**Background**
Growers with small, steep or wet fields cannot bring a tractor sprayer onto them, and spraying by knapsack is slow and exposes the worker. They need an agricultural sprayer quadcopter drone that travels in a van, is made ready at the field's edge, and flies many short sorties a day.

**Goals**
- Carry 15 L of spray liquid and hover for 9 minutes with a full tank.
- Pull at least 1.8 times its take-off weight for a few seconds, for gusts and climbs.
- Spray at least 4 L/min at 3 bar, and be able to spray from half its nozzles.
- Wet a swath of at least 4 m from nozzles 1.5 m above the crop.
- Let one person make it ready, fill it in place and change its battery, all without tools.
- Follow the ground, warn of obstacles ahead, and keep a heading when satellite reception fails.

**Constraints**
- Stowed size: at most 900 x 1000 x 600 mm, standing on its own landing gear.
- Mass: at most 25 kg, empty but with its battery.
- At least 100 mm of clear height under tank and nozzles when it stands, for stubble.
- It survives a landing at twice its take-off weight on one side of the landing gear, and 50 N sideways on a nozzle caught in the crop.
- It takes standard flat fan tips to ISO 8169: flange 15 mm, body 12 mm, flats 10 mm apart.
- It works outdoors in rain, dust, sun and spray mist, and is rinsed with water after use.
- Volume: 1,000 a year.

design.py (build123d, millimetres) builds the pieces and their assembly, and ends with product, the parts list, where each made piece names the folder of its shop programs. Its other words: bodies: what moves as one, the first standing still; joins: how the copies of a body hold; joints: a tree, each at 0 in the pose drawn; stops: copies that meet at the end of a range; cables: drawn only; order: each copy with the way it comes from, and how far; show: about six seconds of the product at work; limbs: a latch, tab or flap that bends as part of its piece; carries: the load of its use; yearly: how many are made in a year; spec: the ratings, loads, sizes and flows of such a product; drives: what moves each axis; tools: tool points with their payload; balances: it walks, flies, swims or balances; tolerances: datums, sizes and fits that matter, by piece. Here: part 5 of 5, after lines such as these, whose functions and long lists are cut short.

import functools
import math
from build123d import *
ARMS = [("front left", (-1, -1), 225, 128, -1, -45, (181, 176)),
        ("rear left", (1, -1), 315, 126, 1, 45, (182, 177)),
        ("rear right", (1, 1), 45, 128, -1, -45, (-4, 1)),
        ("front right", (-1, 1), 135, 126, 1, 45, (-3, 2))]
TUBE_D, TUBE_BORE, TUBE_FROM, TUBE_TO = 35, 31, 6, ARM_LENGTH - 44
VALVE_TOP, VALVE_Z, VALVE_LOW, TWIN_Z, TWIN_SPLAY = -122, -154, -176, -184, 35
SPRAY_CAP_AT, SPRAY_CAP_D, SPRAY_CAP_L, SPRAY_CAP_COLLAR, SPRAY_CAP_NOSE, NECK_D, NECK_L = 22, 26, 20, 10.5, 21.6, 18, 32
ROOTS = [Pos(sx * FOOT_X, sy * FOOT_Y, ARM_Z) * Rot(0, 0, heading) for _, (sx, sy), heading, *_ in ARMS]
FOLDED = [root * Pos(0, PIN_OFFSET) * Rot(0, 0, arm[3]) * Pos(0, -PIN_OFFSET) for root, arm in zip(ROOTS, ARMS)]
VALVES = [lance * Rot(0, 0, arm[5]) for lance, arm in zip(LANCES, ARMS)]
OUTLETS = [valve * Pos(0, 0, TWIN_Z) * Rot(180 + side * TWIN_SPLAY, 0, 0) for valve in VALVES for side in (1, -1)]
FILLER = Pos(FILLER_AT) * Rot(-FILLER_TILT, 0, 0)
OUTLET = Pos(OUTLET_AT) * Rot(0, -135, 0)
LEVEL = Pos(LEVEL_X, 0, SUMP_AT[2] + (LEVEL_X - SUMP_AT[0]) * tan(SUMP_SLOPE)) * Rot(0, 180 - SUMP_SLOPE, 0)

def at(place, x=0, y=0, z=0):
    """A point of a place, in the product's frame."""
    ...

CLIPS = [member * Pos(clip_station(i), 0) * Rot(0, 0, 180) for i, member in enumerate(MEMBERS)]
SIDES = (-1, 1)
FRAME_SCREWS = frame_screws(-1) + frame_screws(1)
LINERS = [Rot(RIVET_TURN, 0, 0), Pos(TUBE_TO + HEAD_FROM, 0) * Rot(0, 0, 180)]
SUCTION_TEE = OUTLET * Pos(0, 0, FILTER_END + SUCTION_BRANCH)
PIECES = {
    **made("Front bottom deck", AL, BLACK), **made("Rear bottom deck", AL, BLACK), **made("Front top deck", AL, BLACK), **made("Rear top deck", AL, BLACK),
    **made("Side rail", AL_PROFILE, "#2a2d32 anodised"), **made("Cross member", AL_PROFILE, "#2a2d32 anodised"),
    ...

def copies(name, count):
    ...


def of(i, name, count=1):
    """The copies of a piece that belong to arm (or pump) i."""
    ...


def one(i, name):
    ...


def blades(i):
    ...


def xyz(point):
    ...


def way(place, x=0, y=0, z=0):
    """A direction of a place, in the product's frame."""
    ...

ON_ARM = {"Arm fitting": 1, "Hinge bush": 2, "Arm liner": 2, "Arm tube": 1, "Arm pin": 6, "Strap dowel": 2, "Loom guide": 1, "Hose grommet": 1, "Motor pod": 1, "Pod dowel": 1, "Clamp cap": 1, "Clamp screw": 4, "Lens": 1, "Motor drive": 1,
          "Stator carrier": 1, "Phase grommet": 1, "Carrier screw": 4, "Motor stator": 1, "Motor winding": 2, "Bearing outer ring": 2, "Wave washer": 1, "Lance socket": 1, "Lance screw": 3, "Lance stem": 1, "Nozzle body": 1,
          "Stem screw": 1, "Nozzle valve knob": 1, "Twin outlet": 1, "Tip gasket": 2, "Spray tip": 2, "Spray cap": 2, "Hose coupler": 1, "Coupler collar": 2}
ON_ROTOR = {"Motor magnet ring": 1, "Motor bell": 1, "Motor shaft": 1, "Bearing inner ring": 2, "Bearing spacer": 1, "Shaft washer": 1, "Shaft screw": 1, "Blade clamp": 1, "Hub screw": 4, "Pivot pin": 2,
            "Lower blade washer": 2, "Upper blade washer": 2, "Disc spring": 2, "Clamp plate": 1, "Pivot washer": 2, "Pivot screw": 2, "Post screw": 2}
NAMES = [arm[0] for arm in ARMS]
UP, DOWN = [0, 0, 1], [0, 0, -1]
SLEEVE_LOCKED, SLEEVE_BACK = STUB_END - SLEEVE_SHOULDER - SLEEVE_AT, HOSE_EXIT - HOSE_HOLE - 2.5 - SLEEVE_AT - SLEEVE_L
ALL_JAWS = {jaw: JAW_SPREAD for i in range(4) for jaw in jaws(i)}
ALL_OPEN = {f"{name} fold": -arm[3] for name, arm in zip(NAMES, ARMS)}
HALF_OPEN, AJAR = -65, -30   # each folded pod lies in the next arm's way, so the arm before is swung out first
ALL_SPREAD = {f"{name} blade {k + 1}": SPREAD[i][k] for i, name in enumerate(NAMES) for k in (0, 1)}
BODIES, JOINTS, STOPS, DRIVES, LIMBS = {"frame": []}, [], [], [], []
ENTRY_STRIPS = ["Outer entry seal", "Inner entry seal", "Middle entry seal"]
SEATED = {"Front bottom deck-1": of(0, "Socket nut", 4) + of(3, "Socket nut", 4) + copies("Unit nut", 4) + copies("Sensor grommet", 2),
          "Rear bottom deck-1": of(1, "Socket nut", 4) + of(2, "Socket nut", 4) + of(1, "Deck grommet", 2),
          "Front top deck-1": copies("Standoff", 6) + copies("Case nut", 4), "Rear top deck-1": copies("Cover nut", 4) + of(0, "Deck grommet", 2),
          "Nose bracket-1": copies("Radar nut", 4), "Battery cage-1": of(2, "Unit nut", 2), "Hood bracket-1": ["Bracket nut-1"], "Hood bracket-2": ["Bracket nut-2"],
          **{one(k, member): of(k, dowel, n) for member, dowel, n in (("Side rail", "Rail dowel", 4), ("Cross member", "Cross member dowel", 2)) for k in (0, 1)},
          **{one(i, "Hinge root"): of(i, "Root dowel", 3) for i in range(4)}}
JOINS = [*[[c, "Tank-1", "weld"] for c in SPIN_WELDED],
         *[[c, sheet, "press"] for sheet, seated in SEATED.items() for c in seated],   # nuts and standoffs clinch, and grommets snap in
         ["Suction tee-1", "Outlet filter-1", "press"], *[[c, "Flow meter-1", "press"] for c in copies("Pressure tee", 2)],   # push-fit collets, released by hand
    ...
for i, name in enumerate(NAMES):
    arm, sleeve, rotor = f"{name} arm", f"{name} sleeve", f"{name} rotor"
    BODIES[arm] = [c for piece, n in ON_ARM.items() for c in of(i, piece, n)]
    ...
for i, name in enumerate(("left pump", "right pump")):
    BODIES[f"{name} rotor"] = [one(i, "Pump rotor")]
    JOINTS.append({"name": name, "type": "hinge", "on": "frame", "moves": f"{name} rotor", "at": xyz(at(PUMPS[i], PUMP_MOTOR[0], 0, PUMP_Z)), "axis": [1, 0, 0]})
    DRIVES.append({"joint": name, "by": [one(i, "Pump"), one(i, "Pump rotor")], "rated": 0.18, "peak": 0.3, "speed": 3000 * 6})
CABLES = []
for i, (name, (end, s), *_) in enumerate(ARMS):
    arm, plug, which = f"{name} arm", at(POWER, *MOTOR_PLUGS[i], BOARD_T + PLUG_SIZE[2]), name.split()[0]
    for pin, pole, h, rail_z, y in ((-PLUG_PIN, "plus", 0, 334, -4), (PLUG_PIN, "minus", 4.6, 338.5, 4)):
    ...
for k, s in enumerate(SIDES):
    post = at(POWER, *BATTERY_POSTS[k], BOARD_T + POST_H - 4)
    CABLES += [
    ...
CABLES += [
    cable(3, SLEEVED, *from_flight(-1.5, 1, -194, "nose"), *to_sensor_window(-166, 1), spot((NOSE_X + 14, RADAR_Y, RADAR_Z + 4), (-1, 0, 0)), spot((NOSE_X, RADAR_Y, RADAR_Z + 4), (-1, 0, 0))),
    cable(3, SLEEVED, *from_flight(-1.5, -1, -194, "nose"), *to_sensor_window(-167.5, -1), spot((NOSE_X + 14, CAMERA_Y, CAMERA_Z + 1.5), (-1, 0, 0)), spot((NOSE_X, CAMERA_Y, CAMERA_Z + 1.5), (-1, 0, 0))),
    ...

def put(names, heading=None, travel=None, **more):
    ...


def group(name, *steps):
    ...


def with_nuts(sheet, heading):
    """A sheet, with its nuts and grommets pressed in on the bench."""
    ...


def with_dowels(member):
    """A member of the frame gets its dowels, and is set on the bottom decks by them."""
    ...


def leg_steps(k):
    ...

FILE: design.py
def arm_steps(i):
    name, out, back = NAMES[i], way(FOLDED[i], 1), way(FOLDED[i], -1)
    part = lambda piece: of(i, piece, {**ON_ARM, **ON_ROTOR}.get(piece, 1))
    low, high = zip(part("Bearing outer ring"), part("Bearing inner ring"))
    caps = []
    for k, (cap, neck) in enumerate(zip(part("Spray cap"), OUTLETS[2 * i:])):
        caps += [group(cap, put(cap), *[put(part(piece)[k], way(neck, z=-1), 30) for piece in ("Spray tip", "Tip gasket")]),
                 put(f"@{cap}", way(neck, z=1), 40, turn={"at": xyz(neck.position), "axis": way(neck, z=1), "angle": 90})]
    return [
        group(f"{name} bell", put(part("Motor bell")), put(part("Motor shaft"), UP, 50)),
        group(f"{name} motor", put(part("Stator carrier")), put(part("Phase grommet"), UP, 35), put(list(low), DOWN, 20), put(part("Bearing spacer"), UP, 30), put(part("Wave washer"), UP, 15), put(list(high), UP, 20),
              put(part("Motor stator") + part("Motor winding") + part("Motor magnet ring"), UP, 40),
              put(f"@{name} bell", UP, 50), put(part("Shaft washer"), DOWN, 15), put(part("Shaft screw"), DOWN, 25)),
        group(f"{name} lance", put(part("Lance stem")), put(part("Nozzle body") + part("Nozzle valve knob"), DOWN, 40), put(part("Stem screw"), way(VALVES[i], 1), 40),
              put(part("Twin outlet"), DOWN, 25), *caps),
        group(f"{name} pod", put(part("Motor pod")), put(part("Pod dowel"), DOWN, 15), put(part("Lens"), out, 20), put(part("Motor drive"), UP, 45), put(f"@{name} motor", UP, 30), put(part("Carrier screw"), DOWN, 50),
              put(part("Lance socket"), DOWN, 20), put(part("Lance screw"), DOWN, 70), put(f"@{name} lance", DOWN, 60)),
        group(f"{name} sleeve", put(part("Lock sleeve")), put(part("Sleeve O-ring"), out, 25)),
        group(f"{name} arm", put(part("Arm tube")), put(part("Arm liner")[0], back, 70), put(part("Arm liner")[1], out, 70),
              put(part("Arm pin")[:3], way(FOLDED[i] * LINERS[0], z=1), 15), put(part("Arm pin")[3:], way(FOLDED[i] * LINERS[0], z=-1), 15), put(part("Arm fitting"), back, 70),
              put(part("Strap dowel"), way(FOLDED[i], y=1), 15), put(part("Loom guide"), back, 20),
              *[put(bush, side, 15) for bush, side in zip(part("Hinge bush"), (UP, DOWN))], put(f"@{name} sleeve", out, TUBE_TO), put(part("Hose grommet"), DOWN, 15),
              put(f"@{name} pod", DOWN, 90), put(part("Clamp cap"), UP, 60), put(part("Clamp screw"), UP, 60), put(part("Hose coupler") + part("Coupler collar"), DOWN, 180)),
        put(f"@{name} arm", way(FOLDED[i], y=-1), 500), put(part("Hinge pin"), UP, 65), put(part("Hinge washer"), DOWN, 20), put(part("Hinge nut"), DOWN, 20)]


def rotor_steps(i):
    part = lambda piece: of(i, piece, ON_ROTOR[piece])
    moulded = list(zip(blades(i), of(i, "Blade bush", 2)))[::-1 if i in (1, 2) else 1]
    return [group(f"{NAMES[i]} clamp", put(part("Blade clamp")), put(part("Pivot pin"), DOWN, 30)), put(f"@{NAMES[i]} clamp", UP, 30), put(part("Hub screw"), UP, 30), put(part("Lower blade washer"), UP, 30),
            *[step for blade, bush in moulded for step in (group(blade, put(bush), put(blade, UP, 15)), put(f"@{blade}", UP, 60))], put(part("Upper blade washer"), UP, 30), put(part("Disc spring"), UP, 30), put(part("Clamp plate"), UP, 30),
            put(part("Pivot washer"), UP, 30), put(part("Pivot screw") + part("Post screw"), UP, 30)]


AFT, FORE, FILLER_UP, LEVEL_OUT = [1, 0, 0], [-1, 0, 0], way(FILLER, z=1), way(LEVEL, z=1)
ORDER = [
    put("Front bottom deck-1"), put(SEATED["Front bottom deck-1"], UP, 20), *with_dowels("Side rail-1"), *with_dowels("Side rail-2"), with_nuts("Rear bottom deck-1", UP), put("@Rear bottom deck-1", DOWN, 20),
    *[step for member in copies("Cross member", 2) + copies("Hinge root", 4) for step in with_dowels(member)],
    put("Tank bumper-1", AFT, 15), put("Tank bumper-2", FORE, 15), *[put(one(i, "Loom grip"), way(ROOTS[i], 1), 110) for i in range(4)],
    put(copies("Lower root screw", 16) + copies("Lower frame screw", len(FRAME_SCREWS) - 2), DOWN, 20),
    group("cage", put("Battery cage-1"), put(SEATED["Battery cage-1"] + copies("Battery pad", 4), UP, 160), put("Height radar-1", DOWN, 20), put(of(2, "Unit screw", 2), DOWN, 40), put(copies("Battery guide", 2), UP, 150),
          *[put(of(k, "Guide screw", 2), [0, s, 0], 40) for k, s in enumerate(SIDES)]),
    put("@cage", DOWN, 60), put(copies("Cage screw", 4), DOWN, 20), put(copies("Cage nut", 4), UP, 60),
    put(["Flow meter-1", "Pump controller-1"], DOWN, 30), put(copies("Unit screw", 4), DOWN, 40), put(copies("Pressure tee", 2), UP, 60),
    group("nose sensors", put("Nose bracket-1"), put(SEATED["Nose bracket-1"], AFT, 20), put(["Camera-1", *copies("Camera lamp", 2)], FORE, 20), put(copies("Camera screw", 2), AFT, 30), put("Obstacle radar-1", FORE, 20), put(copies("Radar screw", 4), FORE, 40)),
    put("@nose sensors", DOWN, 20), put(copies("Nose screw", 2), DOWN, 60),
    group("front top deck", put("Front top deck-1"), put(SEATED["Front top deck-1"] + of(2, "Lead clip", 2), DOWN, 20)), put("@front top deck", UP, 20),
    group("rear top deck", put("Rear top deck-1"), put(SEATED["Rear top deck-1"] + copies("Lead clip", 4), DOWN, 20), put("Tank bumper-3", FORE, 15)), put("@rear top deck", UP, 20),
    put(copies("Upper root screw", 16) + copies("Upper frame screw", len(FRAME_SCREWS) - 2), UP, 20),
    put(["Battery socket-1", *copies("Socket contact", 2)], UP, 20), put(["Radio module-1", *copies("Tank pad", 4)], UP, 20), put(copies("Battery socket screw", 2), UP, 60),
    *[step for i in range(4) for step in (put(one(i, "Stowage clip"), way(CLIPS[i], y=1), 40), put(of(i, "Clip screw", 2), way(CLIPS[i], y=1), 130))],
    *leg_steps(0), *leg_steps(1),
    group("boards", put("Power board-1"), put(copies("Motor plug", 4) + copies("Battery terminal", 2) + copies("Damper", 4), UP, 20), put(copies("Damper screw", 4), DOWN, 20)),
    put("@boards", UP, 50), put(copies("Power board screw", 6), UP, 50), put("Gyro weight-1", UP, 30), put(copies("Board spacer", 4), UP, 30), put("Flight controller board-1", UP, 30), put(copies("Flight board screw", 4), UP, 30),
    *[step for i in range(4) for step in arm_steps(i)],
    group("rear cover", put("Rear cover-1"), put(copies("Antenna", 2), UP, 25), put(copies("Antenna nut", 2), DOWN, 70), {"put": ["Radio aerial-2"], "path": [[0, -8, 0], [0, 0, -50]]}),
    put("@rear cover", UP, 50), put(copies("Cover screw", 4), UP, 85),
    group("tank", put("Tank-1"), put("Outlet valve-1", way(OUTLET, z=1), 20), put(copies("Pump boss", 8), DOWN, 60), put(copies("Pump", 2) + copies("Pump rotor", 2), DOWN, 60), put(copies("Pump screw", 8), DOWN, 60),
          put("Sensor neck-1", LEVEL_OUT, 20), put("Port gasket-2", LEVEL_OUT, 20), put("Level sensor-1", LEVEL_OUT, 300), put("Breather-1", UP, 30), put("Vent cap-1", UP, 30),
          *[put(c, FILLER_UP, 80) for c in ("Filler neck-1", "Tether ring-1", "Filler screen-1")],
          group("filler cap", put("Filler cap-1"), put("Filler gasket-1", way(FILLER, z=-1), 30)), put("@filler cap", FILLER_UP, 80)),
    put("@tank", UP, 330), *[put(one(k, "Tank catch"), [0, s, 0], 40) for k, s in enumerate(SIDES)], put(copies("Catch screw", 4), DOWN, 20),
    put("Port gasket-1", way(OUTLET, z=1), 20), put("Outlet filter-1", way(OUTLET, z=1), 60), put("Suction tee-1", way(OUTLET, z=1), 40),
    # all leads are now laid and plugged in; the seals close round them, and the case goes on
    *[put(copies(strip, 2), UP, 70) for strip in ENTRY_STRIPS],
    group("case", put("Avionics case-1"), put("Case seal-1", DOWN, 10), put("Case vent-1", DOWN, 70), {"put": ["Radio aerial-1"], "path": [[8, 0, 0], [0, 0, -50]]}),
    put("@case", UP, 70), put(copies("Case screw", 4), UP, 70),

    *[with_nuts(c, UP) for c in copies("Hood bracket", 2)], group("hood", put("Hood-1"), put(["@Hood bracket-1", "@Hood bracket-2"], AFT, 130), put(copies("Hood screw", 4), AFT, 130),
          {"put": ["Compass-1"], "path": [[0, 2, -5], [140, 0, 0]]}),
    {"put": ["@hood"], "path": [[0, 0, 5], [-17, 0, 38], [0, 0, 90]]}, put(copies("Bracket screw", 2), DOWN, 120),
    *[step for i in range(4) for step in rotor_steps(i)],
    put(["Battery-1", *copies("Battery pole", 2), *copies("Battery guard", 8), "Battery handle-1", "Battery latch-1", "Battery display-1"], UP, 310)]

product = {
    "name": "Agricultural sprayer quadcopter drone, 15 L, with folding arms",
    "yearly": 1000,
    "pieces": PIECES, "bodies": BODIES, "joins": JOINS, "joints": JOINTS, "stops": STOPS, "limbs": LIMBS,
    "drives": DRIVES, "cables": CABLES, "order": ORDER,
    "tolerances": {"together": [["Blade clamp", "Clamp plate"], ["Arm fitting", "Arm liner"]]},
    "balances": True,
    "tools": [{"on": "Tank-1", "at": [-45, 0, 330], "payload_kg": 15}],
    "carries": [{"on": ["Tank-1"], "newtons": 150}],
    "show": [{"move": ALL_JAWS, "seconds": 0.1},
             {"move": {f"{name} fold": HALF_OPEN for name in NAMES[1::2]}, "seconds": 0.8},
             {"move": ALL_OPEN, "seconds": 1.4},
             {"move": {**dict.fromkeys(ALL_JAWS, 0), **{f"{name} lock.slide": SLEEVE_LOCKED for name in NAMES}, **{f"{name} lock.turn": -1800 for name in NAMES}}, "seconds": 0.8},
             {"move": ALL_SPREAD, "seconds": 0.9},
             {"move": {**{f"{name} rotor": 1440 * arm[4] for name, arm in zip(NAMES, ARMS)}, "left pump": 1440, "right pump": 1440}, "seconds": 2.5, "steady": True}],
    "spec": {"grams": 22000,
             "volts": 51.8, "watts": 5200, "run_hours": 0.15, "use": "outdoor, wet", "rpm": 3000,   # hovering with a full tank
             "loads": [{"in": "Tank-1", "bar": 0.03}],
             "flows": [{"of": "water", "bar": 0.03, "in": xyz(at(FILLER, z=-20)), "out": xyz(at(SUCTION_TEE, y=24)), "bore": 6},
                       {"of": "water", "bar": 3, "in": xyz(at(VALVES[0], 0, 16, VALVE_Z + 16)), "out": xyz(at(OUTLETS[0], z=NECK_L + 6)), "bore": 1}]},
}
